**Background**

Pond-care contractors treat and sample park lakes, fish ponds and settling basins from a rowing boat or in waders. They need a small radio-controlled boat, a surface drone for water cleaning work, that carries a treatment load or a probe across the pond. We build each boat to order for one contractor, about ten a year.

**Goals**

- Carry 2 kg forward of midships.
- Make 1 m/s in calm water with that load, and run 0.4 h at cruising speed.
- Answer the radio at 100 m, and stop when the signal is lost.
- Work in 100 mm of water among weed, bags and fishing line.
- Stay afloat with every dry space flooded.
- Let the user change the pack on the bank without tools, and cut all power with a removable key.
- Take each customer's own probe leads into the dry space: one plug up to 18 mm across and one up to 11 mm.

**Constraints**

- Ready to run without payload: 4.6 kg, so that one person can carry it down a bank.
- It travels upright and assembled in a van bay 1.2 m long, 0.70 m wide and 0.95 m high.
- It uses the contractors' four-cell packs: 14.8 V, 5 Ah, 150 x 48 x 38 mm. The drive may draw 500 W.
- Rain, splashes and full sun.
- Anything that spins fast above the water needs a guard at its sides that keeps reeds off under a 10 N push.
- Material and bought parts: 600 euros a boat.
- We have a general workshop for wood, plastics and light metal, with printers, machine tools, sheet work and welding. Suppliers nearby cast, mould, coat, sew and assemble electronics.

## Design

## What the pond asks for

With 2 kg aboard and a boat of about 6 kg, 8 kg must float. A waterplane of about 0.4 m² sinks 10 mm for each 4 kg, so the mean draught is 20 mm. At 1 m/s, a blunt front 0.55 m wide and 20 mm deep drags about 0.5 x 1,000 x 0.011 x 1² = 5.5 N. Wind, weed and turning need several times that, so I aim for 22 N at full throttle.

## Pushing without touching the weed

| Option | At the brief's limits | Result |
|---|---|---|
| Screw under the hull | 60 mm screw, 10 mm gap and 20 mm mean draught use 90 of the 100 mm, before the stern dips; it winds up fishing line | lost |
| Two air propellers, steered by speed | two of 233 mm have the same disc area, but the second motor, controller, mount and guard cost more than one servo and three sheet vanes | lost |
| One air propeller with rudders | nothing below the flat bottom | chosen |

One rudder with the area of my three vanes needs a chord of 396 mm. It would end 295 mm behind the transom, and the boat would be 1.3 m long. Three vanes, each reaching 137 mm from its hinge, end 31 mm behind it. They stand 135 mm apart, inside the propeller's 165 mm radius.

## A hull that cannot fill

A glass-fibre shell of 1.25 m² and 2 mm weighs about 4 kg, needs moulds and can flood. Solid closed-cell foam (XPS, 30 kg/m³) needs no mould: 41 litres weigh 1.2 kg, and tarpaulin adds about 0.8 kg. At ten a year the cost aim settles it. The tray for the electrics holds about 4.4 litres, so even flooded the boat weighs some 12 kg against 41 litres of foam.

The hull is 1,000 x 600 mm, in two routed cores glued along a line that rises 2.5° toward the bow. Foam holds no screws, so plywood anchors with M5 inserts take the four deck studs.

The dish in the foredeck is only 20 mm deep, so an untied load could slide out of it. Four tarpaulin loops, 250 mm apart lengthwise and 280 mm across, are glued to its floor for the user's cord. Even upside down, 2 kg pulls with 20 N, or 5 N on each loop. Each has two feet 25 mm wide, so that is 5 / (2 x 25) = 0.1 N on each millimetre of glued edge.

## Keeping the electrics dry but reachable

A formed tray sits in the hull under a 254 x 476 x 6 mm plywood deck plate. A tube at the front and a bar at the rear carry the plate, and rest on feet that fix its height. The sponge gasket is therefore squeezed from 5.5 to 3.8 mm, 31%, however hard the nuts are pulled.

The pack comes out through a hatch with two thumb screws. Everything else electrical hangs on the deck, which lifts off whole once the pack is unplugged and its four nuts and two lashings are undone. Two spare glands, with bores of 21 and 13 mm, take the customer's probe plugs.

## Holding 22 N up in the air

The propeller axis is 360 mm above the bottom. Thrust tips the frame with 22 N x 0.256 m = 5.6 N m about its foot. Over the 167 mm between front and rear bolts that is 34 N. A welded frame would need a fixture and couldn't be taken apart at the bank. I bolt sawn aluminium stock between two pairs of angles.

The motor post is a closed 30 x 30 x 1.2 mm tube, because the steering servo twists it. Printed fillers stop its bolts from crushing it. The hoop stands about 90 mm clear of the blade tips. The front strut clears the spinner by 3 mm and comes off by four bolts to change the propeller.

## What the two drives must give

| Axis | Needs | Has |
|---|---|---|
| Propeller, 330 x 102 mm | 0.39 N m, 27 A | 0.4 N m rated, 0.5 peak |
| Steering servo | 0.63 N m at full helm | 1.05 N m rated, 3.2 stalled |

- **Thrust:** 22 N from a 0.0855 m² disc needs 22^1.5 / √(2 x 1.2 x 0.0855) = 228 W of ideal air power. The shaft gives 0.39 N m at 8,500 rpm, 347 W.
- **Supply:** 27 A x 16.8 V = 454 W on a fresh pack.
- **Rudders:** a third of the thrust at 40% of the chord gives 7.3 N x 55 mm = 0.4 N m each, 1.2 N m in all.
- **Linkage:** a 25 mm arm drives a 35 mm horn. At 35° of rudder the arm has turned about 54°, and the levers to the rod are about 15.7 and 30 mm: 1.2 x 15.7 / 30 = 0.63 N m.

The middle rudder drives the outer two by links at top and foot. Each vane lies on a curled aluminium spar bonded round an 8 mm tube, which carries the helm. Foam tape between vane and spar takes up their different growth in the sun.

## Pieces for ten boats a year

| Pieces | Material | Process |
|---|---|---|
| Cores | foam | routed; every face within a cutter's reach |
| Skins, patches | tarpaulin, cloth tape | stretched and glued, with lapped edges |
| Load loops | tarpaulin | cut in strips, glued by their feet |
| Deck plate, hatch cover, rails, anchors | plywood | routed flat, painted or varnished |
| Tray | ABS | vacuum formed, 4° draft |
| Cradle, board carrier, post fillers | ABS | printed |
| Hoop halves | ASA | laser cut, bent warm |
| Vanes | ASA | laser cut |
| Spines, posts, strut, bars | aluminium 6063-T6 | sawn from stock, drilled in jigs; the motor post is also slotted on the router |
| Motor mount | aluminium 6063-T6 | sawn channel, drilled |
| Brackets, shelf, horn, spars, links | aluminium 5052-H32 | laser cut; all but the links folded or curled |
| Lugs | stainless steel 304 | laser cut, folded |
| Hinge plugs | aluminium 6061-T6 | turned |
| Sleeves, hatch nuts | brass C360 | turned |
| Gaskets, pads, tapes | foam | laser cut |

Nothing here needs a mould beyond the tray's plug and the hoop's bending form. Motor, propeller, servo, speed controller, receiver, glands, key switch and fasteners are catalogue parts, mostly from the model trade. That also serves the cost aim.

## Leads and power

The pack feeds a 40 A fuse on a small board, then the key switch, then a 60 A controller whose limit on the pack's current is set to 29 A. The controller is tied to the motor post in the airflow, and its regulator feeds receiver and servo. Power, throttle, servo and aerial leads pass the deck through one gland with a slit insert, so their plugs go through first. The aerial lead runs inside the motor post to the whip on top. The receiver's failsafe shuts the throttle.

## Building and servicing

1. Glue cores, blocks and anchors; draw on the skins and glue on the load loops; set studs, feet and tray.
2. Build the frame with motor, servo and hoop.
3. Build the deck with bars and glands, then bolt the frame to it.
4. Fit the top rail. Stand each rudder in its bottom bush, swing it upright and pin it from above.
5. Fit links, pushrod, board and receiver; close the gland.
6. Drop the deck over its studs, tighten its nuts and lash it, then strap the pack in through the hatch.

The hatch cover slides out sideways under the hoop.

## Check against the brief

| Target | Verdict |
|---|---|
| 2 kg payload | met for buoyancy; trim to be tested, and the glue of the four load loops under a cord pulled tight by hand |
| 1 m/s loaded | to be tested; 5.5 N estimated drag |
| 0.4 h cruising | to be tested; holds if cruising draws no more than 10 A (80% of 5 Ah / 10 A); about 9 min at full throttle |
| Radio at 100 m, stop on lost signal | to be tested |
| 100 mm of water | to be tested; 20 mm mean draught, more at the stern |
| Afloat when flooded | met: some 12 kg against 41 litres of foam |
| Pack without tools, removable key | met: thumb screws, strap and plug come undone by hand, and the key cuts the feed to the controller, and so to receiver and servo |
| Probe plugs of 18 and 11 mm | met for passing the plugs, by bores of 21 and 13 mm; a thinner lead then needs its own slit insert to seal, so two must go in the box, holed to the lead diameters given with the order; they aren't in the model yet |
| 4.6 kg | missed: about 6.0 kg, without the propeller's grilles |
| Van bay | met: 1,031 long, about 605 wide, 818 high with aerial |
| 14.8 V pack, 500 W | met for the pack's size, 48 x 150 mm in a cradle of 49 x 151 mm; the buyer must say whether it carries an XT90 socket; power to be measured on a fresh one: 454 W estimated at steady full throttle; a short peak at the motor's 34 A would pass it on a fresh pack, with 571 W, so the controller is one that limits the pack's current, set to 29 A (29 x 16.8 = 487 W), and that limit needs checking with a meter |
| Rain, splashes, sun | to be tested; the rudders' placards and edge strip, the deck's four feet and the block under the front strut must become ASA, as ABS turns brittle in the sun |
| Guard, 10 N | to be tested; about 32 N estimated to reach the blades |
| 600 euros | not shown: material and bought parts have to be priced before release |

**Weak spots, all still open**

- The boat is 1.4 kg over its mass target. The three rudders with their links alone weigh about 1.0 kg. Even without them it would weigh 5.0 kg, so I ask the buyer: may it stay this heavy, with the propeller's grilles on top, or must rudders, frame and deck be designed anew?
- Empty, the boat balances about 25% of its length from the stern, so it sits stern-down. Thrust pushes the bow down again. If the trim test finds the stern too deep, tray and deck must move forward.
- The hoop has no stays, and is open in front and behind. A hand at the hatch or key could get into the blades, so it needs wire grilles too fine for fingers to reach them: one in front that comes off with the strut, and one inside the hoop, round the motor and ahead of the speed controller. They add mass, and the thrust they cost has to be measured.
- The motor is open to spray, so its plain steel bearings must give way to sealed stainless ones. At full throttle it runs within 3% of its rated torque, by estimate: its heat has to be measured, and if it is too great the propeller needs less pitch.
- In full slipstream the outer rudders may keep only 31 of their 35°. Only the transmitter's end points limit the travel, so they must be set and checked on each boat.
- Full thrust lifts the deck's rear edge, so the gasket needs a hose test with the motor running, and a stiffer rear bar if it leaks.

**Open points, not yet in the model below**

- Finger protection at the propeller: missed, and holds up release. The grilles' mesh, stays and fastening have to be worked out, so that a leaning hand can't press them into the blades.
- Meter check of the controller's 29 A limit: holds up release.
- The buyer's answer on mass and on the pack's socket: holds up release.
- Prices of material and bought parts: hold up release.
- Slit inserts for the probe leads, ASA for the ABS parts in the sun, and sealed stainless motor bearings: still to be put into the model.

design.py (build123d, millimetres) builds the pieces and their assembly, and ends with product, the parts list, where each made piece names the folder of its shop programs. Its other words: bodies: what moves as one, the first standing still; joins: how the copies of a body hold; joints: a tree, each at 0 in the pose drawn; loops: pins that close a linkage; cables: drawn only; order: each copy with the way it comes from, and how far; show: about six seconds of the product at work; in_place: wound, tied or threaded where it sits; carries: the load of its use; yearly: how many are made in a year; spec: the ratings, loads, sizes and flows of such a product; drives: what moves each axis; tools: tool points with their payload; balances: it walks, flies, swims or balances. Part 1 of 3:

FILE: design.py
import functools
import math

from build123d import *


# Radio-controlled airboat. x runs aft from the transom, y to starboard, z up from the flat bottom.

# Holes for screws, and edges
M3_HOLE, M4_HOLE, M5_HOLE, M3_SINK, NUT_T, LEAD_IN, EDGE_BREAK, PRESS = 3.4, 4.4, 5.5, 6.72, 2.4, 0.3, 0.5, 0.04

# Hull
HULL_L, HULL_B = 1000, 600
NOSE_R, SHOULDER_R, CORNER_R, TAPER = 220, 480, 70, 2  # the plan: three arcs, and a straight flank that closes in by TAPER degrees
SHEER, PARTING = 2.5, 42  # the glue line of the two cores rises by SHEER degrees from this height at the transom
RIM_H, RIM_R = 46, 38  # the rim's height over the glue line, and its outer round
DISH_IN, DISH_DEEP, DISH_SLOPE, DISH_BLEND, DISH_END, DISH_CORNER = 54, 20, 30, 40, -150, 130  # the dished foredeck
BILGE_DEEP, BILGE_IN, BOW_RAKE = 82, 55, 130  # how far the sides and the bow draw in toward the bottom
SKIN, LAP = 0.5, 10  # tarpaulin; the deck skin laps over the bottom skin
SEAT_Z, SEAT_FRONT, SEAT_REAR, SEAT_RAMP, SEAT_R = 80, -348, -63, 35, 20  # the level seat under the deck plate
PATCH_FRONT, PATCH_REAR, PATCH_Y, PATCH_Z = -365, -20, 236, 66  # cloth tape where the bars bear on the gunwales
QUARTER_FRONT, QUARTER_Z = -80, 42  # a second strip of it, lower round each quarter
PLEAT_R, PLEAT_H = 5, 3
PLEATS = [(-460, -1, 10), (-525, -1, -12), (-606, -1, 18), (-650, -1, 5), (-715, -1, -18), (-790, -1, 12), (-870, -1, -10), (-950, -1, 8), (-450, 1, -15), (-618, 1, 18), (-700, 1, -6), (-830, 1, 14), (-930, 1, -10)]  # x, side, skew
STERN_PLEATS = [(-195, 20), (-150, -25), (-45, 25), (45, -20), (140, 25), (190, -15)]  # y, skew
CREASES = [(-600, 130, 20, 170), (-560, 20, -50, 130), (-700, 20, 110, 150), (-470, -90, 20, 140), (-770, -70, -30, 100), (-620, -110, 75, 100), (-440, 90, 70, 120), (-810, 50, 70, 90)]  # x, y, heading, length
PAYLOAD_X = -600  # the middle of the foredeck
LOOP_L, LOOP_W, LOOP_BIGHT, LOOP_PITCH = 70, 25, 8, (250, 280)  # loops for the load's cord, on the dish's floor, clear of its creases
DOWEL_D, DOWEL_L, DOWEL_BORE, DOWELS_X = 8, 30, 16, (-420, -820)  # beech dowels line the two solid cores up
ANCHOR_D, ANCHOR_T, ANCHOR_PLAY = 36, 18, 0.5  # plywood plugs in plumb bores of the upper core
INSERT_D, INSERT_L, INSERT_DRIVE, INSERT_PILOT, INSERT_PILOT_L = 10, 12, 3.5, 8, 14  # M5 screw-in inserts in the anchors
EYE_Y, EYE_Z, EYE_PILOT, EYE_HOLE, EYE_OUT = 120, 27, 3.3, 5.2, 4  # transom eyes
EYE_BLOCK, EYE_BLOCK_H, EYE_POCKET_R, TRANSOM_IN = 36, 30, 6, -13  # their plywood blocks, in pockets of the lower core

# Deck
PLATE_FRONT, PLATE_REAR, PLATE_B, PLATE_T, PLATE_R, DECK_Z = -332, -78, 476, 6, 4, 91  # five plies, stiff enough to keep both gaskets squeezed
TUBE_X, TUBE_D, TUBE_WALL, TUBE_L = -322, 14, 1, 530
BAR_X, BAR_W, BAR_H, BAR_WALL, BAR_L = -88, 20, 10, 1, 570
DECK_SCREW_Y, PLATE_SCREW_Y, FOOT_D, FOOT_H = 250, 228, 16, DECK_Z - SEAT_Z - SKIN
FRONT_STUD_L, REAR_STUD_L, FOOT_HOLE = 45, 45, 5.2  # M5 studs, sealed in the feet; the deck drops over them
PLUG_FROM, PLUG_PLAY = 219, 0.1  # plugs in the ends of tube and bar bear the nuts
DECK_SCREWS = [(x, s * DECK_SCREW_Y) for x in (TUBE_X, BAR_X) for s in (-1, 1)]
PLATE_SCREWS = [(x, s * PLATE_SCREW_Y) for x in (TUBE_X, BAR_X) for s in (-1, 1)]
TRAY_X, TRAY_L, TRAY_B, TRAY_R, TRAY_Z, WELL_PLAY, BED_PLAY = -209, 210, 440, 25, 32, 1, 4  # the tray under the deck plate, bedded on the lower core
TRAY_T, TRAY_DRAFT, TRAY_FLANGE, TRAY_BLEND, TRAY_LIP = 1.2, 4, 12, 8, 3
GASKET_W, GASKET_FREE = 8, 5.5  # soft closed-cell EPDM sponge (ASTM D1056 2A0), 6 kPa when squeezed by 30%, so that the deck plate stays flat
PLATE_Z, TRAY_FLOOR = DECK_Z - PLATE_T, TRAY_Z + TRAY_T
PILLAR_D, PILLAR_H = 10, PLATE_Z - TRAY_FLOOR  # stands in the tray and bears the plate under the spine block, between its two nuts
HATCH, HATCH_W, HATCH_L, HATCH_R, HATCH_SCREW_PITCH = (-175, 122), 64, 160, 6, 182  # the pack's hatch, on the starboard side
COVER_W, COVER_L, COVER_T, COVER_GAP, HATCH_GASKET_FREE = 80, 200, 6, 2, 3
HATCH_NUT_D, HATCH_NUT_FLANGE, HATCH_NUT_L, HATCH_NUT_TAPPED, HATCH_NUT_DRILLED, HATCH_NUT_PLAY = 8, 10, 13, 8, 10, 0.2  # blind M4 nuts; the cover stops on their flanges
THUMB_D, THUMB_T, THUMB_H, THUMB_COLLAR, THUMB_L, THUMB_KNURL = 16, 3.5, 9.5, 8, 12, 46  # DIN 464 M4
HATCH_SCREWS = [(HATCH[0], HATCH[1] + s * HATCH_SCREW_PITCH / 2) for s in (-1, 1)]

# Glands: thread, across flats, height, height of the hexagon, bore, and the locknut's flats and thickness. Their threads are the long ones.
GLANDS = {"M32": (32, 36, 35, 8.4, 21, 41, 7), "M20": (20, 25, 27, 6.5, 13, 26, 6)}
GLAND_THREAD, GLAND_RING, GLAND_PLAY, BLANK_SUNK, BLANK_L = 14, 1, 0.3, 3, 16
LARGE_GLAND, SMALL_GLAND = (-158, -190), (-296, 104)  # spares for probe leads, shut by blanking plugs
ENTRY = (-156, -46)  # one gland takes all the leads: their plugs pass its bore, and a slit insert closes round them
ENTRY_HOLES = {"power": (-4.5, 0, 9), "throttle": (4, -5, 4), "servo": (4, 5, 4), "coax": (7, 0, 3)}  # x, y, diameter
ENTRY_SLIT = 0.1
GLAND_PLACES = {"M32": [LARGE_GLAND, ENTRY], "M20": [SMALL_GLAND]}
ISOLATOR, ISOLATOR_FLANGE, ISOLATOR_FLANGE_T, ISOLATOR_NECK, ISOLATOR_H, ISOLATOR_DEEP = (-250, 185), 42, 4, 22, 14, 24  # sealed key switch, M32 x 1.5
TERMINAL_D, TERMINAL_L, TERMINAL_PITCH, KEY_SHANK, KEY_IN, KEY_GRIP, KEY_LUG = 9, 10, 16, 8, 12, (36, 6, 16), (13, 3, 3)
DECK_EYES, EYE_NUT_T, EYE_WASHER_T = [(-122, s * 200) for s in (-1, 1)], 3.2, 0.8
VENT, VENT_D, VENT_FLATS, VENT_H, VENT_THREAD, VENT_NUT = (-291, 195), 12, 17, 7.5, 12, (18, 5)  # the tray breathes through a membrane

# Frame
FRAME_LOW, FRAME_HIGH, AXIS_Z = 104, 619, 360
FRAME_H, FRAME_MID = FRAME_HIGH - FRAME_LOW, (FRAME_HIGH + FRAME_LOW) / 2
ANGLE_T, FLAT_T, SHEET_T = 1.5, 2, 1.5  # aluminium angles, flats and brackets
RAIL_X, RAIL_W, RAIL_L, TOP_RAIL_T, RISER_T = -116, 34, 286, 6, FRAME_LOW - DECK_Z
SPINE, SPINE_FRONT, SPINE_REAR, WEB_HOLE_Z, FLANGE_HOLE_Y = 20, -308, -113, 11.5, 12
STRUT_X, STRUT_W, STRUT_BOLT_PITCH = -290, 30, 16
STRUT_HOLE, STRUT_HOLE_IN, STRUT_HOLE_PITCH, STRUT_HOLES = 4, 5, 92, 5  # a row of spare holes along its front edge
BLOCK_W, BLOCK_L = 25, 42
POST_X, POST_W, SIDE_POST_Y, SIDE_POST_LEG = -123, 20, 137, 10
BRACKET_W, BRACKET_FOOT, BRACKET_H, BRACKET_BOLT_Y, RIVETS_Z, RIVET_HOLE = 15, 21, 28, 122, (10, 21), 3.3
BRACKET = (BRACKET_W, BRACKET_FOOT, BRACKET_H, SHEET_T, SIDE_POST_Y - ANGLE_T - BRACKET_BOLT_Y, RIVETS_Z, RIVET_HOLE)
MOTOR_POST_X, MOTOR_POST, MOTOR_POST_WALL, POST_BOLT_PITCH, PACKING_H = -157, 30, 1.2, 18, 15  # a square tube, slotted over the spines' webs
WEBS, MOTOR_POST_H, MOTOR_POST_FRONT = FLAT_T + 2 * ANGLE_T, FRAME_H - 2 * ANGLE_T, MOTOR_POST_X - MOTOR_POST / 2
SLOT_W, SLOT_L, FORK_H, FORK_NOTCH, FORK_PLAY = WEBS + 0.2, 22, 28, 10.4, 0.2  # a fork in each end of the post bears its bolts
CORE_Z, CORE_H = 313, 71  # a core at half height bears those of mount and shelf
POST_BOLTS_X = (MOTOR_POST_X - POST_BOLT_PITCH / 2, MOTOR_POST_X + POST_BOLT_PITCH / 2)
GROMMET_Z, GROMMET_HOLE, GROMMET_BORE, GROMMET_D, GROMMET_LIP = 160, 8, 5, 11, 1.5  # the aerial's lead leaves the post here
HOOP_X, HOOP_W, HOOP_T, HOOP_BOLT_PITCH = -238, 72, 2.5, 48
HOOP_H = FRAME_H - ANGLE_T - HOOP_T  # inside
SEAM_ANGLE, SEAM_W, SEAM_DEEP = 5.5, 0.6, 0.3  # a seam crosses the band below its middle; it is engraved in one strip
HOOP_TAB_IN, HOOP_TAB_OUT, HOOP_KINK, HOOP_KINK_R, HOOP_STRAIGHT = 3, 20, 5, 20, 3  # each half leaves its flat tabs by a slight kink
AERIAL_X, AERIAL_Y, AERIAL_L, AERIAL_D, AERIAL_TIP, FERRULE_L = MOTOR_POST_X, 8, 195, 11, 6, 10
SMA, SMA_HOLE, SMA_NUT, SMA_NUT_T = 6.35, 6.5, 8, 2  # SMA bulkhead, 1/4-36
TIE_W, TIE_T, TIE_HEAD, SPINE_TIES_X = 3.6, 1.2, (4.6, 6.4, 6.2), (-197, -188)
WEB_BOLTS_X = (STRUT_X - STRUT_BOLT_PITCH / 2, STRUT_X + STRUT_BOLT_PITCH / 2, POST_X)
HOOP_BOLTS_X = (HOOP_X - HOOP_BOLT_PITCH / 2, HOOP_X + HOOP_BOLT_PITCH / 2)
RAIL_BOLTS = [(POST_X, s * y) for y in (FLANGE_HOLE_Y, BRACKET_BOLT_Y) for s in (-1, 1)]
BLOCK_BOLTS = [(STRUT_X, s * FLANGE_HOLE_Y) for s in (-1, 1)]

# Propeller drive: a 4240 outrunner, measured forward from its mounting face
MOUNT_T, MOUNT_W, MOUNT_H, MOUNT_BORE, MOUNT_BOLT_PITCH = 2.4, 35, 48, 8, 32  # a channel astride the post; the gap behind its back lets the air out
MOTOR_X, MOTOR_D, MOTOR_L, MOTOR_END_D, BASE_L, BELL_FROM, BELL_TO = -184, 42, 40, 32, 8, 9, 33
MOTOR_HOLES, MOTOR_TAPPED = [(-9.5, 0), (9.5, 0), (0, -12.5), (0, 12.5)], 7  # M3, in pairs 19 and 25 apart
AIR_HOLES_R, AIR_HOLE, AIR_WINDOW = 14, 7, 8  # the four air holes of the motor's base, and the mount's windows behind them
BELL_WALL, MAGNET_T, MAGNET_W, MAGNETS, STATOR_D, STATOR_FROM, STACK, TEETH, STEM_D = 1.2, 2, 6, 14, 35, 13, 16, 12, 14
SHAFT_D, SHAFT_FROM, SHAFT_TO, BEARING_D, BEARING_W, BEARINGS_AT, CLIP_D, CLIP_T, GROOVE_D = 5, -1, 58, 11, 5, (2, 27), 9, 0.7, 4  # 685 bearings, DIN 6799 clip
COLLET_FROM, COLLET_D, STUD_D, STUD_TO, DRIVER_FROM, DRIVER_D = 42, 11, 8, 78, 44, 20  # M8 stud
HUB_FROM, HUB_TO, HUB_D, SPINNER_L, SPINNER_HOLE = 54, 67, 24, 21, 3
PROP_D, PROP_PITCH, PROP_TURN, ROOT_TWIST = 330, 102, -22, 34  # the pitch loads the motor to 0.4 N m at full throttle
BLADE = [(9, 14, 8), (25, 19, 5.5), (45, 26, 4), (75, 29, 3.2), (105, 26, 2.6), (135, 20, 2), (155, 13, 1.4), (PROP_D / 2, 6, 1)]  # radius, chord, thickness
ESC_Z, ESC_L, ESC_W, ESC_T, ESC_FINS, ESC_TIE_PITCH = 230, 70, 32, 20, 5, 40
PHASE_PLUG_Z, PHASE_PLUG_W, PHASE_PLUG_T, PHASE_PITCH = 292, 20, 8, 6  # MR60
PAD_Z, PAD_L, PAD_W, PAD_T = 250, 110, 20, 10  # firm foam under controller and plug
PAD_FRONT, LEAD_TIE_Z = MOTOR_POST_FRONT - PAD_T, 184

# Steering. A rudder is measured from its hinge, at half height: along its chord, to starboard, and up.
HINGE_X, RUDDER_PITCH, RUDDER_POSE, RUDDER_SWING = -106, 135, 14, 35
PIN_D, PIN_L, PIN_THREAD, PIN_SLOT = 4, 6, 4.5, (0.8, 1)  # DIN 927 M3
HINGE_PLUG_D, HINGE_PLUG_L, HINGE_FLANGE_T = 5.9, 10, 0.75
BUSH_D, BUSH_HOLE, BUSH_L, BUSH_FLANGE, BUSH_T, WASHER_T = 5.5, 5.6, 4, 9.5, 0.75, 0.5
CHORD, VANE_H, VANE_T, VANE_NOSE = 137, 511, 2.5, 5  # the rudders have 1 of end play
VANE_MID = FRAME_LOW + BUSH_T + HINGE_FLANGE_T + VANE_H / 2
SPAR_TUBE_D, SPAR_TUBE_WALL = 8, 1  # bonded in the curl, it carries the rudder's torque
SPAR_T, SPAR_LEG, KNUCKLE_R, KNUCKLE_TURN = 0.8, 30, 4.05, 300
TAPE_T, TAPE_HOLE = 0.5, 8  # double-sided foam tape between spar and vane; at the horn's bolt a washer lies in it
VANE_FACE = TAPE_T - KNUCKLE_R  # the vane's port face
PLACARD_W, PLACARD_H, PLACARD_Z, STRIP_W, STRIP_H, STRIP_Z, CARD_T, CARD_IN = 100, 455, 3, 30, 485, 6, 0.5, 2
LUG_AT, LUG_W, LUG_T, LUG_FOOT, LUG_H, LUG_PIVOT, LUG_BOLT, LUG_PROUD = 90, 10, 1.5, 13, 26, 8, 21, 2
LUG = (LUG_W, LUG_FOOT, LUG_H, LUG_T, LUG_PIVOT, (LUG_BOLT,), M3_HOLE)
LINK_W, LINK_T, LINK_HOLE, LINK_PLAY, SLEEVE_D, SLEEVE_BORE, SLEEVE_FLANGE, SLEEVE_T = 10, 2, 5, 0.2, 4.92, 3.1, 8, 1
SLEEVE_L = SLEEVE_T + LINK_T + 2 * LINK_PLAY
SERVO_X, SERVO_Y, SHELF_Z, SHELF_T, SHELF_L, SHELF_W, SHELF_H, SHELF_BOLT_DROP = -179, 36, 334, 2.5, 62, 32, 20, 13  # a standard servo on a shelf of the motor post
CUSHION_D, CUSHION_T = 7, 1.5  # rubber grommets in its ears
SERVO_Z = SHELF_Z + CUSHION_T
SERVO_L, SERVO_W, SERVO_UP, SERVO_DOWN, SERVO_AXIS, SERVO_PLAY = 40.4, 20, 10, 26.7, 10.1, 1
EARS_L, EAR_T, EAR_PITCH, EAR_HOLE, COLLAR_D, COLLAR_H, SPLINE_D, SPLINE_TOP, SPLINE_TEETH = 54.5, 2.5, (49.5, 10), 4.4, 13, 1.6, 5.9, 15.4, 25
ARM_R, ARM_T, ARM_FROM, ARM_TOP, PUSHROD, ROD_L = 25, 3.5, 12, 17, 81.5, 57
BALL_D, BALL_W, BALL_COLLAR, ROD_EYE_D, ROD_EYE_W, ROD_END_L, ROD_END_TAPPED, ROD_END_NECK, ROD_END_FLATS = 7.94, 7, 5.2, 12, 4.5, 21, 10, 6.5, 7
HORN_R, HORN_ANGLE = 35, 70  # from the chord; arm and horn stand square to the rod at centre, so both helms ask the same
HORN_T, HORN_FROM, HORN_TO, HORN_DROP, HORN_LEDGE, HORN_BOSS, HORN_BOLTS, HORN_BOLT_DROP = 2, 14, 83, 17, 12, 5, (20, 75), 11
ROD_Z = SERVO_Z + ARM_TOP + BALL_W / 2
HORN_Z = ROD_Z + BALL_W / 2 + HORN_T

# In the tray
BATTERY_W, BATTERY_L, BATTERY_H = 48, 150, 38
CRADLE_H, CRADLE_WALL, CRADLE_FLOOR, CRADLE_PLAY, STRAP_W, STRAP_SLOT = 30, 2.5, 4, 1, 25, (27, 2.5)
CRADLE_W, CRADLE_L, BATTERY_Z = BATTERY_W + CRADLE_PLAY + 2 * CRADLE_WALL, BATTERY_L + CRADLE_PLAY + 2 * CRADLE_WALL, TRAY_FLOOR + CRADLE_FLOOR
PACK_PLUG_W, PACK_PLUG_T, PACK_PITCH, PACK_BODY, PACK_PIN, PACK_NOSE = 20.8, 10, 10.9, 11, 4.5, 10  # XT90, which fits nothing else on board
PLUG_PAD_W, PLUG_PAD_L, PLUG_PAD_T = 30, 50, 3  # foam between the pack and its plugs
PACK_PLUG_Z = BATTERY_Z + BATTERY_H + PLUG_PAD_T + PACK_PLUG_T / 2

# Under the deck plate, upside down
BOARD_X, BOARD_Y, BOARD_L, BOARD_W, BOARD_T, BOARD_R, BOARD_HOLE, BOARD_PITCH = -252, 53, 84, 70, 1.6, 3, 3.2, (76, 62)
CARRIER_T, CARRIER_RIM, CARRIER_H, BOSS_D, BOSS_PILOT, BOARD_SCREW_L = 2, 8, 10, 7, 2.3, 9.5
XT_W, XT_H, XT_KEY, XT_BODY, XT_NOSE, XT_WALL, XT_PIN, XT_SLIT, XT_PITCH = 15.5, 8.1, 2.5, 8, 7.7, 1, 3.5, 0.5, 7.2  # XT60
OUTLET_AT, XT_HOLE = (2, BOARD_W / 2 - 7.65), 2.7  # on the board: the pins of the controller's XT60PW socket
PACK_LEAD_AT, SWITCH_LEAD_AT, WIRE_HOLE, TELEMETRY_AT = (20, -24), (-18, -24), 3, (28, 22)  # two soldered leads, and the telemetry header
FUSE_AT, HOLDER, HOLDER_PINS, HOLDER_HOLE = (8, -7), (35.8, 5.9, 15), (-14.75, -6.35, 6.35, 14.75), 3.9  # Keystone 3555-2
FUSE_BODY, FUSE_BLADE, FUSE_PITCH = (29.2, 8.9, 21.6), (8, 0.8, 12.7), 16.3  # ISO 8820-3 type E blade fuse
RECEIVER_X, RECEIVER_Y, RECEIVER = -250, -120, (47, 26, 15)
SIGNAL_PLUG, SIGNAL_PLUG_IN, SIGNAL_PITCH = (14, 2.7, 7.9), 7, 8
COAX_AT, COAX_PLUG_D, COAX_PLUG_L, COAX_NOSE_D, COAX_NOSE_L = -10, 4, 10, 2.4, 3  # MMCX

SHEER_PLANE = Plane(Location((0, 0, PARTING), (0, SHEER, 0)))
UP = (Align.CENTER, Align.CENTER, Align.MIN)
DOWN = (Align.CENTER, Align.CENTER, Align.MAX)


def polar(centre, radius, angle):
    return centre[0] + radius * math.cos(math.radians(angle)), centre[1] + radius * math.sin(math.radians(angle))


# ---------------------------------------------------------------- hull


def plan_arcs(inset=0, rake=0, stern=0, corner_r=CORNER_R):
    """Nose, shoulder and corner of the starboard half as (centre, radius, from angle, to angle), drawn in by inset; the bow lies rake further aft, the transom at x = stern."""
    slope, reach = math.tan(math.radians(TAPER)), SHOULDER_R - NOSE_R
    widest = NOSE_R - HULL_L + math.sqrt(reach**2 - (SHOULDER_R - HULL_B / 2) ** 2)
    shoulder = (widest + rake, HULL_B / 2 - SHOULDER_R - rake * slope)
    turn = 180 - math.degrees(math.asin(-shoulder[1] / reach))
    corner = (stern - corner_r, shoulder[1] - (stern - corner_r - shoulder[0]) * slope + (SHOULDER_R - corner_r) / math.cos(math.radians(TAPER)))
    return [(polar(shoulder, reach, turn), NOSE_R - inset, 180, turn), (shoulder, SHOULDER_R - inset, turn, 90 - TAPER), (corner, corner_r - inset, 90 - TAPER, 0)]


def plan(*sizes):
    """The hull's outline as a face, for the sizes of plan_arcs."""
    nose, shoulder, corner = [[polar(centre, radius, a) for a in (start, (start + end) / 2, end)] for centre, radius, start, end in plan_arcs(*sizes)]
    port = lambda points: [(x, -y) for x, y in points[::-1]]
    with BuildSketch() as outline:
        with BuildLine():
            ThreePointArc(port(nose)[0], nose[0], nose[2])
            ThreePointArc(shoulder)
            Line(shoulder[2], corner[0])
            ThreePointArc(corner)
            Line(corner[2], port(corner)[0])
            ThreePointArc(port(corner))
            Line(port(corner)[2], port(shoulder)[0])
            ThreePointArc(port(shoulder))
        make_face()
    return outline.face()


def seat_section(under):
    """What the seat takes out of the rim, seen from the side."""
    z, run, shift = SEAT_Z - under, RIM_H / math.tan(math.radians(SEAT_RAMP)), under * math.tan(math.radians(SEAT_RAMP / 2))
    with BuildSketch(Plane.XZ) as section:
        Polygon((SEAT_FRONT - shift - run, z + RIM_H), (SEAT_FRONT - shift, z), (SEAT_REAR + shift, z), (SEAT_REAR + shift + run, z + RIM_H), align=None)
        fillet(section.vertices().group_by(Axis.Y)[0], SEAT_R + under)
    return section.sketch


@functools.cache
def deck_body(under):
    """The hull from its lap upward, with its surface so far under the tarpaulin's."""
    top, slope = RIM_H - under, math.radians(DISH_SLOPE)
    lip = DISH_IN - under * math.tan(slope / 2)
    with BuildPart() as body:
        extrude(SHEER_PLANE.offset(-LAP) * plan(under), top + LAP, dir=SHEER_PLANE.z_dir)
        fillet(body.faces().sort_by(Axis.Z)[-1].edges(), RIM_R - under)
        loft([SHEER_PLANE.offset(top - deep) * plan(lip + deep / math.tan(slope), 0, DISH_END, DISH_CORNER) for deep in (-LAP / 2, DISH_DEEP)], ruled=True, mode=Mode.SUBTRACT)
        floor, crest = body.faces().filter_by(SHEER_PLANE).sort_by(Axis(SHEER_PLANE.origin, SHEER_PLANE.z_dir))[-2:]
        fillet(crest.inner_wires()[0].edges(), DISH_BLEND - under)
        fillet(floor.edges(), DISH_BLEND + under)
        extrude(seat_section(under), HULL_B, both=True, mode=Mode.SUBTRACT)
    return body.part


def bilge_rings(under):
    """Sections of the hull below its lap, so far under the tarpaulin."""
    rings, deep = [], BILGE_DEEP - LAP
    for f in (0, 0.2, 0.4, 0.6, 0.8, 0.9, 1):
        side, bow = math.hypot(1, 2 * f * BILGE_IN / deep), math.hypot(1, 2 * f * (BILGE_IN + BOW_RAKE) / deep)
        rings.append(SHEER_PLANE.offset(-LAP - f * deep) * plan(SKIN + BILGE_IN * f**2 + under * side, BOW_RAKE * f**2 + under * (bow - side)))
    return rings


@functools.cache
def bottom_body(under):
    """The hull below the glue line, with its surface so far under the tarpaulin's."""
    rings = bilge_rings(under)
    with BuildPart() as body:
        loft(rings)
        extrude(rings[0], LAP, dir=SHEER_PLANE.z_dir)
        split(bisect_by=Plane.XY.offset(under))
    return body.part


def rim_at(x):
    """The starboard outline's point at x, and the angle of its outward normal."""
    for centre, radius, _, end in plan_arcs()[:2]:
        last = polar(centre, radius, end)
        if x <= last[0]:
            angle = math.degrees(math.acos((x - centre[0]) / radius))
            return polar(centre, radius, angle), angle
    return (x, last[1] - (x - last[0]) * math.tan(math.radians(TAPER))), 90 - TAPER


def fold(place, radius, angle, under):
    """A fold of cloth: an arch that rises out of the deck and sinks back into it."""
    with BuildPart() as ridge:
        with BuildSketch():
            with Locations((radius, 0)):
                Circle(PLEAT_R - under)
        revolve(axis=Axis((0, 0, 0), (0, -1, 0)), revolution_arc=angle)
    return SHEER_PLANE.location * place * Rot(0, angle / 2 - 90, 0) * ridge.part


@functools.cache
def pleated_deck(under):
    sunk, folds = PLEAT_R - PLEAT_H, []
    for x, side, skew in PLEATS:
        point, normal = rim_at(x)
        cx, cy = polar(point, -RIM_R - 1, normal)
        folds.append(fold(Pos(cx, side * cy, RIM_H - RIM_R) * Rot(0, 0, side * normal + skew) * Rot(0, 15, 0), RIM_R - sunk, 170, under))
    for y, skew in STERN_PLEATS:
        folds.append(fold(Pos(-RIM_R - 1, y, RIM_H - RIM_R) * Rot(0, 0, skew) * Rot(0, 45, 0), RIM_R - sunk, 130, under))
    for x, y, heading, length in CREASES:
        radius = length**2 / (8 * PLEAT_H)
        folds.append(fold(Pos(x, y, RIM_H - DISH_DEEP - sunk - radius) * Rot(0, 0, heading), radius, math.degrees(1.2 * length / radius), under))
    with BuildPart() as body:
        add(deck_body(under))
        add(folds)
        extrude(SHEER_PLANE.offset(-LAP) * well(under), RIM_H + LAP, mode=Mode.SUBTRACT)
    return body.part


def tray_outline(grow):
    with BuildSketch() as outline:
        with Locations((TRAY_X, 0)):
            RectangleRounded(TRAY_L + 2 * grow, TRAY_B + 2 * grow, TRAY_R + grow)
    return outline.face()


def well(under):
    """The tray's opening, on the glue line, so far under the tarpaulin that is tucked into it."""
    return Pos(SHEER_PLANE.to_local_coords(Vector(TRAY_X, 0, SEAT_Z)).X - TRAY_X, 0) * tray_outline(WELL_PLAY + under)


def dowel_places():
    return [SHEER_PLANE.location * Pos(x, 0) for x in DOWELS_X]


def eye_places():
    """Where the transom eyes enter their blocks; z points aft."""
    return [Location((TRANSOM_IN, s * EYE_Y, EYE_Z), (0, 90, 0)) for s in (-1, 1)]


def eye_pocket():
    """Its middle, its sizes along x and y, and the radius of its corners."""
    return (TRANSOM_IN - (ANCHOR_T + ANCHOR_PLAY) / 2, EYE_Y), ANCHOR_T + ANCHOR_PLAY, EYE_BLOCK + 2 * EYE_POCKET_R, EYE_POCKET_R


def make_lower_core():
    (x, y), *pocket = eye_pocket()
    with BuildPart() as core:
        add(bottom_body(SKIN))
        extrude(Plane.XY.offset(TRAY_Z) * tray_outline(BED_PLAY), DECK_Z, mode=Mode.SUBTRACT)
        with BuildSketch(Plane.XY.offset(EYE_Z - EYE_BLOCK_H / 2)):
            with Locations((x, -y), (x, y)):
                RectangleRounded(*pocket)
        extrude(amount=DECK_Z, mode=Mode.SUBTRACT)
        with Locations(eye_places()):
            Cylinder(EYE_HOLE / 2, -2 * TRANSOM_IN, align=UP, mode=Mode.SUBTRACT)
        with Locations(dowel_places()):
            Cylinder(DOWEL_D / 2, 2 * DOWEL_BORE, mode=Mode.SUBTRACT)
    return core.part


def make_upper_core():
    with BuildPart() as core:
        add(deck_body(SKIN))
        split(bisect_by=SHEER_PLANE)
        extrude(SHEER_PLANE * well(SKIN), RIM_H, mode=Mode.SUBTRACT)
        with Locations([(x, y, SEAT_Z - SKIN) for x, y in DECK_SCREWS]):
            Cylinder((ANCHOR_D + ANCHOR_PLAY) / 2, 2 * ANCHOR_T, mode=Mode.SUBTRACT)
        with Locations(dowel_places()):
            Cylinder(DOWEL_D / 2, 2 * DOWEL_BORE, mode=Mode.SUBTRACT)
    return core.part


def make_bottom_skin():
    with BuildPart() as skin:
        add(bottom_body(0))
        add(bottom_body(SKIN), mode=Mode.SUBTRACT)
        with Locations(eye_places()):
            Cylinder(EYE_HOLE / 2, -3 * TRANSOM_IN, mode=Mode.SUBTRACT)
    return skin.part


def make_deck_skin():
    with BuildPart() as skin:
        add(pleated_deck(0))
        add(pleated_deck(SKIN), mode=Mode.SUBTRACT)
        with Locations(DECK_SCREWS):
            Cylinder(M5_HOLE / 2, DECK_Z, align=UP, mode=Mode.SUBTRACT)
    return skin.part


def tape(front, bottom, top):
    """Cloth tape on the port gunwale, from front to the patches' rear end."""
    with BuildPart() as patch:
        add(deck_body(-SKIN))
        add(deck_body(0), mode=Mode.SUBTRACT)
        with Locations((front, -PATCH_Y, bottom)):
            Box(PATCH_REAR - front, HULL_B, top - bottom, align=(Align.MIN, Align.MAX, Align.MIN), mode=Mode.INTERSECT)
    return patch.part


def make_port_patch():
    with BuildPart() as patch:
        add(tape(PATCH_FRONT, PATCH_Z, PATCH_Z + RIM_H))
        with Locations(DECK_SCREWS):
            Cylinder(M5_HOLE / 2, DECK_Z, align=UP, mode=Mode.SUBTRACT)
    return patch.part


def make_starboard_patch():
    with BuildPart() as patch:
        add(make_port_patch())
        mirror(about=Plane.XZ, mode=Mode.REPLACE)
    return patch.part


def make_port_quarter_patch():
    return tape(QUARTER_FRONT, QUARTER_Z, PATCH_Z)


def make_starboard_quarter_patch():
    with BuildPart() as patch:
        add(make_port_quarter_patch())
        mirror(about=Plane.XZ, mode=Mode.REPLACE)
    return patch.part


def loop_places():
    return [SHEER_PLANE.location * Pos(PAYLOAD_X, 0, RIM_H - DISH_DEEP) * place for place in GridLocations(*LOOP_PITCH, 2, 2)]


def make_load_loop():
    """A strip of tarpaulin with two glued feet, and a bight between them for the cord."""
    with BuildPart() as loop:
        with BuildSketch(Plane.XZ):
            Circle(LOOP_BIGHT + SKIN)
            Rectangle(LOOP_L, LOOP_L, align=(Align.CENTER, Align.MAX), mode=Mode.SUBTRACT)
            Rectangle(LOOP_L, SKIN, align=(Align.CENTER, Align.MIN))
            Circle(LOOP_BIGHT, mode=Mode.SUBTRACT)
        extrude(amount=LOOP_W / 2, both=True)
    return loop.part


def make_anchor():
    with BuildPart() as anchor:
        Cylinder(ANCHOR_D / 2, ANCHOR_T, align=UP)
        with Locations((0, 0, ANCHOR_T)):
            Hole(INSERT_PILOT / 2, INSERT_PILOT_L)
    return anchor.part


def make_eye_block():
    with BuildPart() as block:
        Box(EYE_BLOCK_H, EYE_BLOCK, ANCHOR_T, align=DOWN)
        Hole(EYE_PILOT / 2)
    return block.part


# ---------------------------------------------------------------- deck


def basin(inset, top):
    with BuildPart() as body:
        extrude(Plane.XY.offset(top) * tray_outline(-inset), TRAY_Z + inset - top, taper=TRAY_DRAFT)
        fillet(body.faces().sort_by(Axis.Z)[0].edges(), TRAY_BLEND - inset)
    return body.part


def make_tray():
    """Thermoformed; its flange is sheared square and lies on the seat."""
    with BuildPart() as tray:
        add(basin(0, SEAT_Z))
        with Locations((TRAY_X, 0, SEAT_Z)):
            Box(TRAY_L + 2 * TRAY_FLANGE, TRAY_B + 2 * TRAY_FLANGE, TRAY_T, align=UP)
        fillet(tray.faces().filter_by(Plane.XY).sort_by(Axis.Z)[1].inner_wires()[0].edges(), TRAY_LIP - TRAY_T)
        add(basin(TRAY_T, SEAT_Z + TRAY_T), mode=Mode.SUBTRACT)
        fillet(tray.faces().sort_by(Axis.Z)[-1].inner_wires()[0].edges(), TRAY_LIP)
    return tray.part


def make_gasket():
    with BuildPart() as gasket:
        with BuildSketch():
            add(tray_outline(TRAY_FLANGE))
            add(tray_outline(TRAY_FLANGE - GASKET_W), mode=Mode.SUBTRACT)
        extrude(amount=GASKET_FREE)
    return gasket.part


def make_deck_plate():
    with BuildPart() as plate:
        with BuildSketch():
            with Locations(((PLATE_FRONT + PLATE_REAR) / 2, 0)):
                RectangleRounded(PLATE_REAR - PLATE_FRONT, PLATE_B, PLATE_R)
            with Locations(PLATE_SCREWS + RAIL_BOLTS + BLOCK_BOLTS):
                Circle(M3_HOLE / 2, mode=Mode.SUBTRACT)
            with Locations(DECK_EYES):
                Circle(M4_HOLE / 2, mode=Mode.SUBTRACT)
            with Locations(VENT):
                Circle((VENT_D + GLAND_PLAY) / 2, mode=Mode.SUBTRACT)
            for size, places in [*GLAND_PLACES.items(), ("M32", [ISOLATOR])]:
                with Locations(places):
                    Circle((GLANDS[size][0] + GLAND_PLAY) / 2, mode=Mode.SUBTRACT)
            with Locations(HATCH):
                RectangleRounded(HATCH_W, HATCH_L, HATCH_R, mode=Mode.SUBTRACT)
            with Locations(HATCH_SCREWS):
                Circle((HATCH_NUT_D + HATCH_NUT_PLAY) / 2, mode=Mode.SUBTRACT)
        extrude(amount=PLATE_T)
    return plate.part


def cover_outline(hole):
    with BuildSketch() as outline:
        RectangleRounded(COVER_W, COVER_L, HATCH_R + GASKET_W)
        with GridLocations(0, HATCH_SCREW_PITCH, 1, 2):
            Circle(hole / 2, mode=Mode.SUBTRACT)
    return outline.sketch


def make_hatch_cover():
    with BuildPart() as cover:
        extrude(cover_outline(M4_HOLE), COVER_T)
    return cover.part


def make_hatch_gasket():
    with BuildPart() as gasket:
        with BuildSketch():
            add(cover_outline(HATCH_NUT_FLANGE + 2 * HATCH_NUT_PLAY))
            RectangleRounded(HATCH_W, HATCH_L, HATCH_R, mode=Mode.SUBTRACT)
        extrude(amount=HATCH_GASKET_FREE)
    return gasket.part


def make_hatch_nut():
    """Its top lies on z = 0. It is closed below, so no water runs down the screw."""
    with BuildPart() as nut:
        Cylinder(HATCH_NUT_FLANGE / 2, COVER_GAP, align=DOWN)
        Cylinder(HATCH_NUT_D / 2, HATCH_NUT_L, align=DOWN)
        chamfer(nut.edges().sort_by(Axis.Z)[0], 2 * EDGE_BREAK)
        Hole(2, HATCH_NUT_TAPPED)
        Hole(1.65, HATCH_NUT_DRILLED)
    return nut.part


def make_pillar():
    with BuildPart() as pillar:
        Cylinder(PILLAR_D / 2, PILLAR_H, align=UP)
    return pillar.part


def bearer(section, inner, outer):
    """Lies across the deck plate, with holes for the plate's screws and for the studs that hold the deck down."""
    with BuildPart() as tube:
        extrude(Plane.XZ.offset(-inner) * section, outer - inner, dir=(0, 1, 0))
        for y, hole in ((PLATE_SCREW_Y, M3_HOLE), (DECK_SCREW_Y, M5_HOLE)):
            with GridLocations(0, 2 * y, 1, 2):
                Cylinder(hole / 2, 2 * TUBE_D, mode=Mode.SUBTRACT)
    return tube.part


def make_front_tube():
    with BuildSketch() as section:
        Circle(TUBE_D / 2)
        Circle(TUBE_D / 2 - TUBE_WALL, mode=Mode.SUBTRACT)
    return bearer(section.sketch, -TUBE_L / 2, TUBE_L / 2)


def make_rear_bar():
    with BuildSketch() as section:
        Rectangle(BAR_W, BAR_H)
        Rectangle(BAR_W - 2 * BAR_WALL, BAR_H - 2 * BAR_WALL, mode=Mode.SUBTRACT)
    return bearer(section.sketch, -BAR_L / 2, BAR_L / 2)


def make_tube_plug():
    with BuildSketch() as section:
        Circle((TUBE_D - 2 * TUBE_WALL - PLUG_PLAY) / 2)
    with BuildPart() as plug:
        add(bearer(section.sketch, PLUG_FROM, TUBE_L / 2))
        chamfer(plug.edges().sort_by(Axis.Y)[0], EDGE_BREAK)
    return plug.part


def make_bar_plug():
    with BuildSketch() as section:
        Rectangle(BAR_W - 2 * BAR_WALL - PLUG_PLAY, BAR_H - 2 * BAR_WALL - PLUG_PLAY)
    with BuildPart() as plug:
        add(bearer(section.sketch, PLUG_FROM, BAR_L / 2))
        chamfer(plug.edges().filter_by(Axis.Z).group_by(Axis.Y)[0], 2 * EDGE_BREAK)
    return plug.part


def make_foot():
    with BuildPart() as foot:
        Cylinder(FOOT_D / 2, FOOT_H, align=UP)
        chamfer(foot.edges().sort_by(Axis.Z)[-1], EDGE_BREAK)
        Hole(FOOT_HOLE / 2)
    return foot.part


# ---------------------------------------------------------------- frame


def angle_section(long, short, wall, bend=0):
    """An L with its outer corner at the origin; bend is the inner radius of a folded one."""
    with BuildSketch() as section:
        Polygon((0, 0), (long, 0), (long, wall), (wall, wall), (wall, short), (0, short), align=None)
        if bend:
            outer, inner = section.vertices().sort_by_distance((0, 0))[:2]
            fillet(outer, bend + wall)
            fillet(section.vertices().sort_by_distance(inner)[0], bend)
    return section.sketch


def rail(thickness):
    with BuildPart() as bar:
        Box(RAIL_W, RAIL_L, thickness, align=UP)
        with Locations((HINGE_X - RAIL_X, 0)):
            with GridLocations(0, RUDDER_PITCH, 1, 3):
                Hole(BUSH_HOLE / 2)
        with Locations([(x - RAIL_X, y) for x, y in RAIL_BOLTS]):
            Hole(M3_HOLE / 2)
    return bar.part


def make_bottom_rail():
    return rail(RISER_T)


def make_top_rail():
    with BuildPart() as bar:
        add(rail(TOP_RAIL_T))
        with Locations([(x - RAIL_X, y, TOP_RAIL_T) for x, y in RAIL_BOLTS]):
            CounterSinkHole(M3_HOLE / 2, M3_SINK / 2, counter_sink_angle=90)
    return bar.part


def make_spine_block():
    with BuildPart() as block:
        Box(BLOCK_W, BLOCK_L, RISER_T, align=UP)
        with GridLocations(0, 2 * FLANGE_HOLE_Y, 1, 2):
            Hole(M3_HOLE / 2)
    return block.part


def make_spine():
    """The flange lies along y, the web stands along z. It serves at the bottom to starboard and at the top to port."""
    with BuildPart() as spine:
        extrude(Plane.YZ.offset(SPINE_FRONT) * angle_section(SPINE, SPINE, ANGLE_T), SPINE_REAR - SPINE_FRONT, dir=(1, 0, 0))
        with Locations([(x, FLANGE_HOLE_Y - FLAT_T / 2) for x in (STRUT_X, *HOOP_BOLTS_X, POST_X)]):
            Hole(M3_HOLE / 2)
        with Locations([Location((x, 0, WEB_HOLE_Z), (90, 0, 0)) for x in (*WEB_BOLTS_X, *POST_BOLTS_X)]):
            Hole(M3_HOLE / 2)
    return spine.part


def make_aerial_spine():
    """The other hand. At the top its large hole takes the aerial; at the bottom it drains the motor post."""
    with BuildPart() as spine:
        add(make_spine())
        with Locations((AERIAL_X, AERIAL_Y - FLAT_T / 2)):
            Hole(SMA_HOLE / 2)
        mirror(about=Plane.YZ, mode=Mode.REPLACE)
    return spine.part


def make_front_strut():
    with BuildPart() as strut:
        Box(STRUT_W, FRAME_H, FLAT_T)
        with GridLocations(STRUT_BOLT_PITCH, FRAME_H - 2 * WEB_HOLE_Z, 2, 2):
            Hole(M3_HOLE / 2)
        with Locations((STRUT_HOLE_IN - STRUT_W / 2, 0)):
            with GridLocations(0, STRUT_HOLE_PITCH, 1, STRUT_HOLES):
                Hole(STRUT_HOLE / 2)
    return strut.part


def make_centre_post():
    with BuildPart() as post:
        Box(POST_W, FRAME_H, FLAT_T)
        with GridLocations(0, FRAME_H - 2 * WEB_HOLE_Z, 1, 2):
            Hole(M3_HOLE / 2)
    return post.part


def make_packing():
    with BuildPart() as packing:
        Box(MOTOR_POST, PACKING_H, FLAT_T)
        with GridLocations(POST_BOLT_PITCH, 0, 2, 1):
            Hole(M3_HOLE / 2)
    return packing.part


def post_bolt_rows():
    """(x, z) of the bolts across the motor post: at its ends, of the motor mount, and of the servo's shelf."""
    ends = [(x, z) for z in (FRAME_LOW + WEB_HOLE_Z, FRAME_HIGH - WEB_HOLE_Z) for x in POST_BOLTS_X]
    return ends, [(POST_BOLTS_X[0], AXIS_Z + s * MOUNT_BOLT_PITCH / 2) for s in (-1, 1)], [(x, SHELF_Z - SHELF_BOLT_DROP) for x in POST_BOLTS_X]


def make_motor_post():
    with BuildPart() as post:
        with BuildSketch():
            Rectangle(MOTOR_POST, MOTOR_POST)
            offset(amount=-MOTOR_POST_WALL, mode=Mode.SUBTRACT)
        extrude(amount=MOTOR_POST_H / 2, both=True)
        with BuildSketch(Plane.YZ):
            with GridLocations(0, MOTOR_POST_H, 1, 2):
                SlotOverall(2 * SLOT_L, SLOT_W, rotation=90)
        extrude(amount=MOTOR_POST, both=True, mode=Mode.SUBTRACT)
        with Locations([Location((x - MOTOR_POST_X, 0, z - FRAME_MID), (90, 0, 0)) for row in post_bolt_rows() for x, z in row]):
            Hole(M3_HOLE / 2)
        with Locations(Location((0, 0, GROMMET_Z - FRAME_MID), (90, 0, 0))):
            Cylinder(GROMMET_HOLE / 2, MOTOR_POST, align=UP, mode=Mode.SUBTRACT)
    return post.part


def post_filler(height, bolts):
    """Slides into the motor post, so that the bolts, at (x, z), can't crush it. Its notches pass the aerial's socket and lead."""
    side = MOTOR_POST - 2 * MOTOR_POST_WALL - FORK_PLAY
    with BuildPart() as filler:
        with BuildSketch():
            RectangleRounded(side, side, 1)
            with GridLocations(0, (side + SLOT_W) / 2, 1, 2):
                Rectangle(FORK_NOTCH, (side - SLOT_W) / 2, mode=Mode.SUBTRACT)
        extrude(amount=height)
        chamfer(filler.faces().sort_by(Axis.Z)[-1].edges(), EDGE_BREAK)
        with Locations([Location((x - MOTOR_POST_X, 0, z), (90, 0, 0)) for x, z in bolts]):
            Hole(M3_HOLE / 2)
    return filler.part


def make_post_fork():
    """Fills the post's end on both sides of the webs, from z = 0 inward."""
    with BuildPart() as fork:
        add(post_filler(FORK_H, [(x, WEB_HOLE_Z - ANGLE_T) for x in POST_BOLTS_X]))
        Box(MOTOR_POST, SLOT_W, SLOT_L, align=UP, mode=Mode.SUBTRACT)
    return fork.part


def make_post_core():
    return post_filler(CORE_H, [(x, z - CORE_Z) for row in post_bolt_rows()[1:] for x, z in row])


def make_side_post():
    with BuildPart() as post:
        extrude(angle_section(POST_W, SIDE_POST_LEG, ANGLE_T), FRAME_H / 2, both=True)
        with Locations([Location((POST_W / 2, 0, s * (FRAME_H / 2 - z)), (90, 0, 0)) for s in (-1, 1) for z in RIVETS_Z]):
            Hole(RIVET_HOLE / 2)
    return post.part


def folded_angle(width, foot, height, sheet, foot_hole, holes, hole):
    """The foot lies along y and the leg stands along z, from their outer corner."""
    with BuildPart() as angle:
        extrude(Plane.YZ * angle_section(foot, height, sheet, sheet), width / 2, both=True)
        with Locations((0, foot_hole)):
            Hole(M3_HOLE / 2)
        with Locations([Location((0, 0, z), (90, 0, 0)) for z in holes]):
            Hole(hole / 2)
    return angle.part


def make_post_bracket():
    return folded_angle(*BRACKET)


def hoop_radius():
    kink = math.radians(HOOP_KINK)
    return (HOOP_H / 2 - HOOP_KINK_R * (1 - math.cos(kink)) - HOOP_STRAIGHT * math.sin(kink)) / math.cos(kink)


def hoop_centre():
    kink = math.radians(HOOP_KINK)
    return HOOP_TAB_OUT + (HOOP_KINK_R - hoop_radius()) * math.sin(kink) + HOOP_STRAIGHT * math.cos(kink)


def make_hoop_half():
    with BuildPart() as hoop:
        with BuildSketch(Plane.YZ):
            with BuildLine():
                sides = []
                for out in (0, HOOP_T):
                    tab = Line((HOOP_TAB_IN, HOOP_H / 2 + out), (HOOP_TAB_OUT, HOOP_H / 2 + out))
                    kink = JernArc(tab @ 1, tab % 1, HOOP_KINK_R + out, -HOOP_KINK)
                    straight = PolarLine(kink @ 1, HOOP_STRAIGHT, -HOOP_KINK)
                    JernArc(straight @ 1, straight % 1, hoop_radius() + out, 2 * HOOP_KINK - 180)
                    mirror([tab, kink, straight], Plane.XZ)
                    sides.append(tab @ 0)
                mirror(Line(sides), Plane.XZ)
            make_face()
        extrude(amount=HOOP_W / 2, both=True)
        with Locations([(x - HOOP_X, FLANGE_HOLE_Y) for x in HOOP_BOLTS_X]):
            Hole(M3_HOLE / 2)
        with Locations(Pos(0, hoop_centre()) * Rot(-SEAM_ANGLE, 0, 0) * Pos(0, hoop_radius() + HOOP_T)):
            Box(HOOP_W, 2 * SEAM_DEEP, SEAM_W, mode=Mode.SUBTRACT)
    return hoop.part


# ---------------------------------------------------------------- drive and steering


def servo_holes():
    """The ears' holes, about the servo's shaft."""
    return [(SERVO_AXIS - SERVO_L / 2 + a * EAR_PITCH[0] / 2, b * EAR_PITCH[1] / 2) for a in (-1, 1) for b in (-1, 1)]


def make_motor_mount():
    """The motor's face lies on y = 0, and the cheeks reach along y."""
    with BuildPart() as mount:
        with BuildSketch():
            Rectangle(MOUNT_W, MOUNT_W, align=(Align.CENTER, Align.MIN))
            with Locations((0, MOUNT_T)):
                Rectangle(MOUNT_W - 2 * MOUNT_T, MOUNT_W, align=(Align.CENTER, Align.MIN), mode=Mode.SUBTRACT)
        extrude(amount=MOUNT_H / 2, both=True)
        with BuildSketch(Plane.XZ):
            Circle(MOUNT_BORE / 2)
            with Locations(MOTOR_HOLES):
                Circle(M3_HOLE / 2)
            with PolarLocations(AIR_HOLES_R, 4, 45):
                Circle(AIR_WINDOW / 2)
        extrude(amount=-MOUNT_T, mode=Mode.SUBTRACT)
        with Locations([Location((0, x - MOTOR_X, z - AXIS_Z), (0, 90, 0)) for x, z in post_bolt_rows()[1]]):
            Hole(M3_HOLE / 2)
    return mount.part


def make_servo_shelf():
    """Upside down: its top lies on z = 0, its leg on y = 0, the servo's shaft at x = 0. The servo and its lead slide in from the open side."""
    middle, across = SERVO_AXIS - SERVO_L / 2, SERVO_Y - MOTOR_POST / 2
    with BuildPart() as shelf:
        extrude(Plane.YZ.offset(middle) * angle_section(SHELF_W, SHELF_H, SHELF_T, SHELF_T), SHELF_L / 2, both=True)
        with Locations((middle, across - (SERVO_W + SERVO_PLAY) / 2)):
            Box(SERVO_L + SERVO_PLAY, SHELF_W, SHELF_H, align=(Align.CENTER, Align.MIN, Align.CENTER), mode=Mode.SUBTRACT)
        with Locations([(x, across + y) for x, y in servo_holes()], [Location((SERVO_X - x, 0, SHELF_BOLT_DROP), (90, 0, 0)) for x in POST_BOLTS_X]):
            Hole(M3_HOLE / 2)
    return shelf.part


def make_controller_pad():
    with BuildPart() as pad:
        Box(PAD_W, PAD_L, PAD_T, align=UP)
    return pad.part


def vane(holes):
    """Lies flat: x along the chord from the hinge, y up, z to port."""
    with BuildPart() as blade:
        with BuildSketch():
            with Locations((VANE_NOSE, 0)):
                Rectangle(CHORD - VANE_NOSE, VANE_H, align=(Align.MIN, Align.CENTER))
            with Locations([(LUG_AT, s * (VANE_H / 2 + LUG_PROUD - LUG_BOLT)) for s in (-1, 1)] + holes):
                Circle(M3_HOLE / 2, mode=Mode.SUBTRACT)
        extrude(amount=VANE_T)
    return blade.part


def make_outer_vane():
    return vane([])


def make_middle_vane():
    return vane([(u, HORN_Z - HORN_BOLT_DROP - VANE_MID) for u in HORN_BOLTS])


def make_vane_tape():
    """Lies like the vane, and covers its lap on the spar."""
    with BuildPart() as tape:
        with BuildSketch():
            with Locations((VANE_NOSE, 0)):
                Rectangle(SPAR_LEG - VANE_NOSE, VANE_H, align=(Align.MIN, Align.CENTER))
        extrude(amount=TAPE_T)
    return tape.part


def make_middle_vane_tape():
    """Open round the horn's spacer."""
    with BuildPart() as tape:
        add(make_vane_tape())
        with Locations((HORN_BOLTS[0], HORN_Z - HORN_BOLT_DROP - VANE_MID)):
            Hole(TAPE_HOLE / 2)
    return tape.part


def make_spar():
    """A strip whose front edge is curled round the spar tube. The vane lies on its leg, on a foam tape that lets it swell in the sun."""
    with BuildPart() as spar:
        with BuildSketch():
            Circle(KNUCKLE_R + SPAR_T)
            Circle(KNUCKLE_R, mode=Mode.SUBTRACT)
            Polygon((0, 0), (0, -SPAR_LEG), polar((0, 0), SPAR_LEG, 270 - KNUCKLE_TURN), align=None, mode=Mode.SUBTRACT)
            with Locations((0, -KNUCKLE_R)):
                Rectangle(SPAR_LEG, SPAR_T, align=(Align.MIN, Align.MAX))
        extrude(amount=VANE_H / 2, both=True)
    return spar.part


def make_middle_spar():
    """The horn's front bolt passes its leg."""
    with BuildPart() as spar:
        add(make_spar())
        with Locations(Location((HORN_BOLTS[0], 0, HORN_Z - HORN_BOLT_DROP - VANE_MID), (90, 0, 0))):
            Hole(M3_HOLE / 2)
    return spar.part


def make_spar_tube():
    with BuildPart() as tube:
        Cylinder(SPAR_TUBE_D / 2, VANE_H)
        Hole(SPAR_TUBE_D / 2 - SPAR_TUBE_WALL)
    return tube.part


def make_hinge_plug():
    """Bonded into the spar tube as far as its flange, whose outer face, at z = 0, runs on the bush. Tapped M3."""
    with BuildPart() as plug:
        Cylinder(BUSH_FLANGE / 2, HINGE_FLANGE_T, align=UP)
        Cylinder(HINGE_PLUG_D / 2, HINGE_PLUG_L, align=UP)
        chamfer(plug.edges().sort_by(Axis.Z)[-1], LEAD_IN)
        Hole(1.5)
    return plug.part

def make_placard():
    with BuildPart() as card:
        Box(PLACARD_W, PLACARD_H, CARD_T, align=UP)
    return card.part


def make_edge_strip():
    with BuildPart() as card:
        Box(STRIP_W, STRIP_H, CARD_T, align=UP)
    return card.part


def make_lug():
    return folded_angle(*LUG)


def make_sleeve():
    with BuildPart() as sleeve:
        Cylinder(SLEEVE_FLANGE / 2, SLEEVE_T, align=UP)
        Cylinder(SLEEVE_D / 2, SLEEVE_L, align=UP)
        chamfer(sleeve.edges().sort_by(Axis.Z)[-1], LEAD_IN)
        Hole(SLEEVE_BORE / 2)
    return sleeve.part


def make_link():
    with BuildPart() as link:
        with BuildSketch():
            SlotCenterToCenter(2 * RUDDER_PITCH, LINK_W)
        extrude(amount=LINK_T)
        with GridLocations(RUDDER_PITCH, 0, 3, 1):
            Hole(LINK_HOLE / 2)
    return link.part


def make_horn():
    """Its top lies on z = 0, and its flange on y = 0, against the vane."""
    along, reach = polar((0, -VANE_FACE - VANE_T), HORN_R, HORN_ANGLE)
    with BuildPart() as horn:
        extrude(Plane((HORN_FROM, 0, 0), (0, 1, 0), (-1, 0, 0)) * angle_section(HORN_LEDGE, HORN_DROP, HORN_T, HORN_T), HORN_TO - HORN_FROM, dir=(1, 0, 0))
        with BuildSketch() as arm:
            Polygon((HORN_FROM, HORN_LEDGE), (HORN_TO, HORN_LEDGE), (along + HORN_BOSS, reach + HORN_BOSS), (along - HORN_BOSS, reach + HORN_BOSS), (along - HORN_BOSS, reach - HORN_BOSS), align=None)
            fillet(arm.vertices().filter_by_position(Axis.Y, HORN_LEDGE + 1, 2 * reach), HORN_BOSS - 1)
        extrude(amount=-HORN_T)
        with Locations((along, reach), *[Location((u, 0, -HORN_BOLT_DROP), (90, 0, 0)) for u in HORN_BOLTS]):
            Hole(M3_HOLE / 2)
    return horn.part


# ---------------------------------------------------------------- in the tray


def make_cradle():
    """A tub whose walls stop the pack; the strap passes under the pack and out through both sides."""
    with BuildPart() as cradle:
        with BuildSketch():
            RectangleRounded(CRADLE_W, CRADLE_L, CRADLE_WALL + 1)
        extrude(amount=CRADLE_H)
        with BuildSketch(Plane.XY.offset(CRADLE_FLOOR)):
            RectangleRounded(CRADLE_W - 2 * CRADLE_WALL, CRADLE_L - 2 * CRADLE_WALL, 1)
        extrude(amount=CRADLE_H, mode=Mode.SUBTRACT)
        chamfer(cradle.faces().sort_by(Axis.Z)[-1].inner_wires()[0].edges(), 2 * EDGE_BREAK)
        with Locations((0, 0, CRADLE_FLOOR)):
            Box(CRADLE_W, *STRAP_SLOT, align=DOWN, mode=Mode.SUBTRACT)
    return cradle.part


def make_plug_pad():
    with BuildPart() as pad:
        Box(PLUG_PAD_W, PLUG_PAD_L, PLUG_PAD_T, align=UP)
    return pad.part


def make_board_carrier():
    with BuildPart() as carrier:
        with BuildSketch():
            RectangleRounded(BOARD_L, BOARD_W, BOARD_R)
            RectangleRounded(BOARD_L - 2 * CARRIER_RIM, BOARD_W - 2 * CARRIER_RIM, BOARD_R, mode=Mode.SUBTRACT)
        extrude(amount=CARRIER_T)
        with Locations((0, 0, CARRIER_H)):
            with GridLocations(*BOARD_PITCH, 2, 2):
                Cylinder(BOSS_D / 2, CARRIER_H, align=DOWN)
                Hole(BOSS_PILOT / 2, CARRIER_H - 1)
    return carrier.part


def make_power_board():
    with BuildPart() as board:
        with BuildSketch():
            RectangleRounded(BOARD_L, BOARD_W, BOARD_R)
            with GridLocations(*BOARD_PITCH, 2, 2):
                Circle(BOARD_HOLE / 2, mode=Mode.SUBTRACT)
            for at, hole in ((OUTLET_AT, XT_HOLE), (PACK_LEAD_AT, WIRE_HOLE), (SWITCH_LEAD_AT, WIRE_HOLE)):
                with Locations(at):
                    with GridLocations(XT_PITCH, 0, 2, 1):
                        Circle(hole / 2, mode=Mode.SUBTRACT)
            with Locations([(FUSE_AT[0] + x, FUSE_AT[1]) for x in HOLDER_PINS]):
                Circle(HOLDER_HOLE / 2, mode=Mode.SUBTRACT)
        extrude(amount=BOARD_T)
    return board.part


# ---------------------------------------------------------------- bought units


def turned(*profile):
    """A solid of revolution about z, from its (radius, z) corners."""
    with BuildPart() as part:
        with BuildSketch(Plane.XZ):
            Polygon(*profile, align=None)
        revolve(axis=Axis.Z)
    return part.part


def ring(bore, outside, length):
    return turned((bore / 2, 0), (outside / 2, 0), (outside / 2, length), (bore / 2, length))


def hexagon(flats, bottom, top):
    """A hexagon with chamfered corners."""
    cut = min(0.06 * flats, (top - bottom) / 4)
    with BuildPart() as part:
        add(turned((0, bottom), (flats / 2 - 0.01, bottom), (0.6 * flats, bottom + cut), (0.6 * flats, top - cut), (flats / 2 - 0.01, top), (0, top)))
        with BuildSketch(Plane.XY.offset(bottom)):
            RegularPolygon(flats / 2, 6, major_radius=False)
        extrude(amount=top - bottom, mode=Mode.INTERSECT)
    return part.part
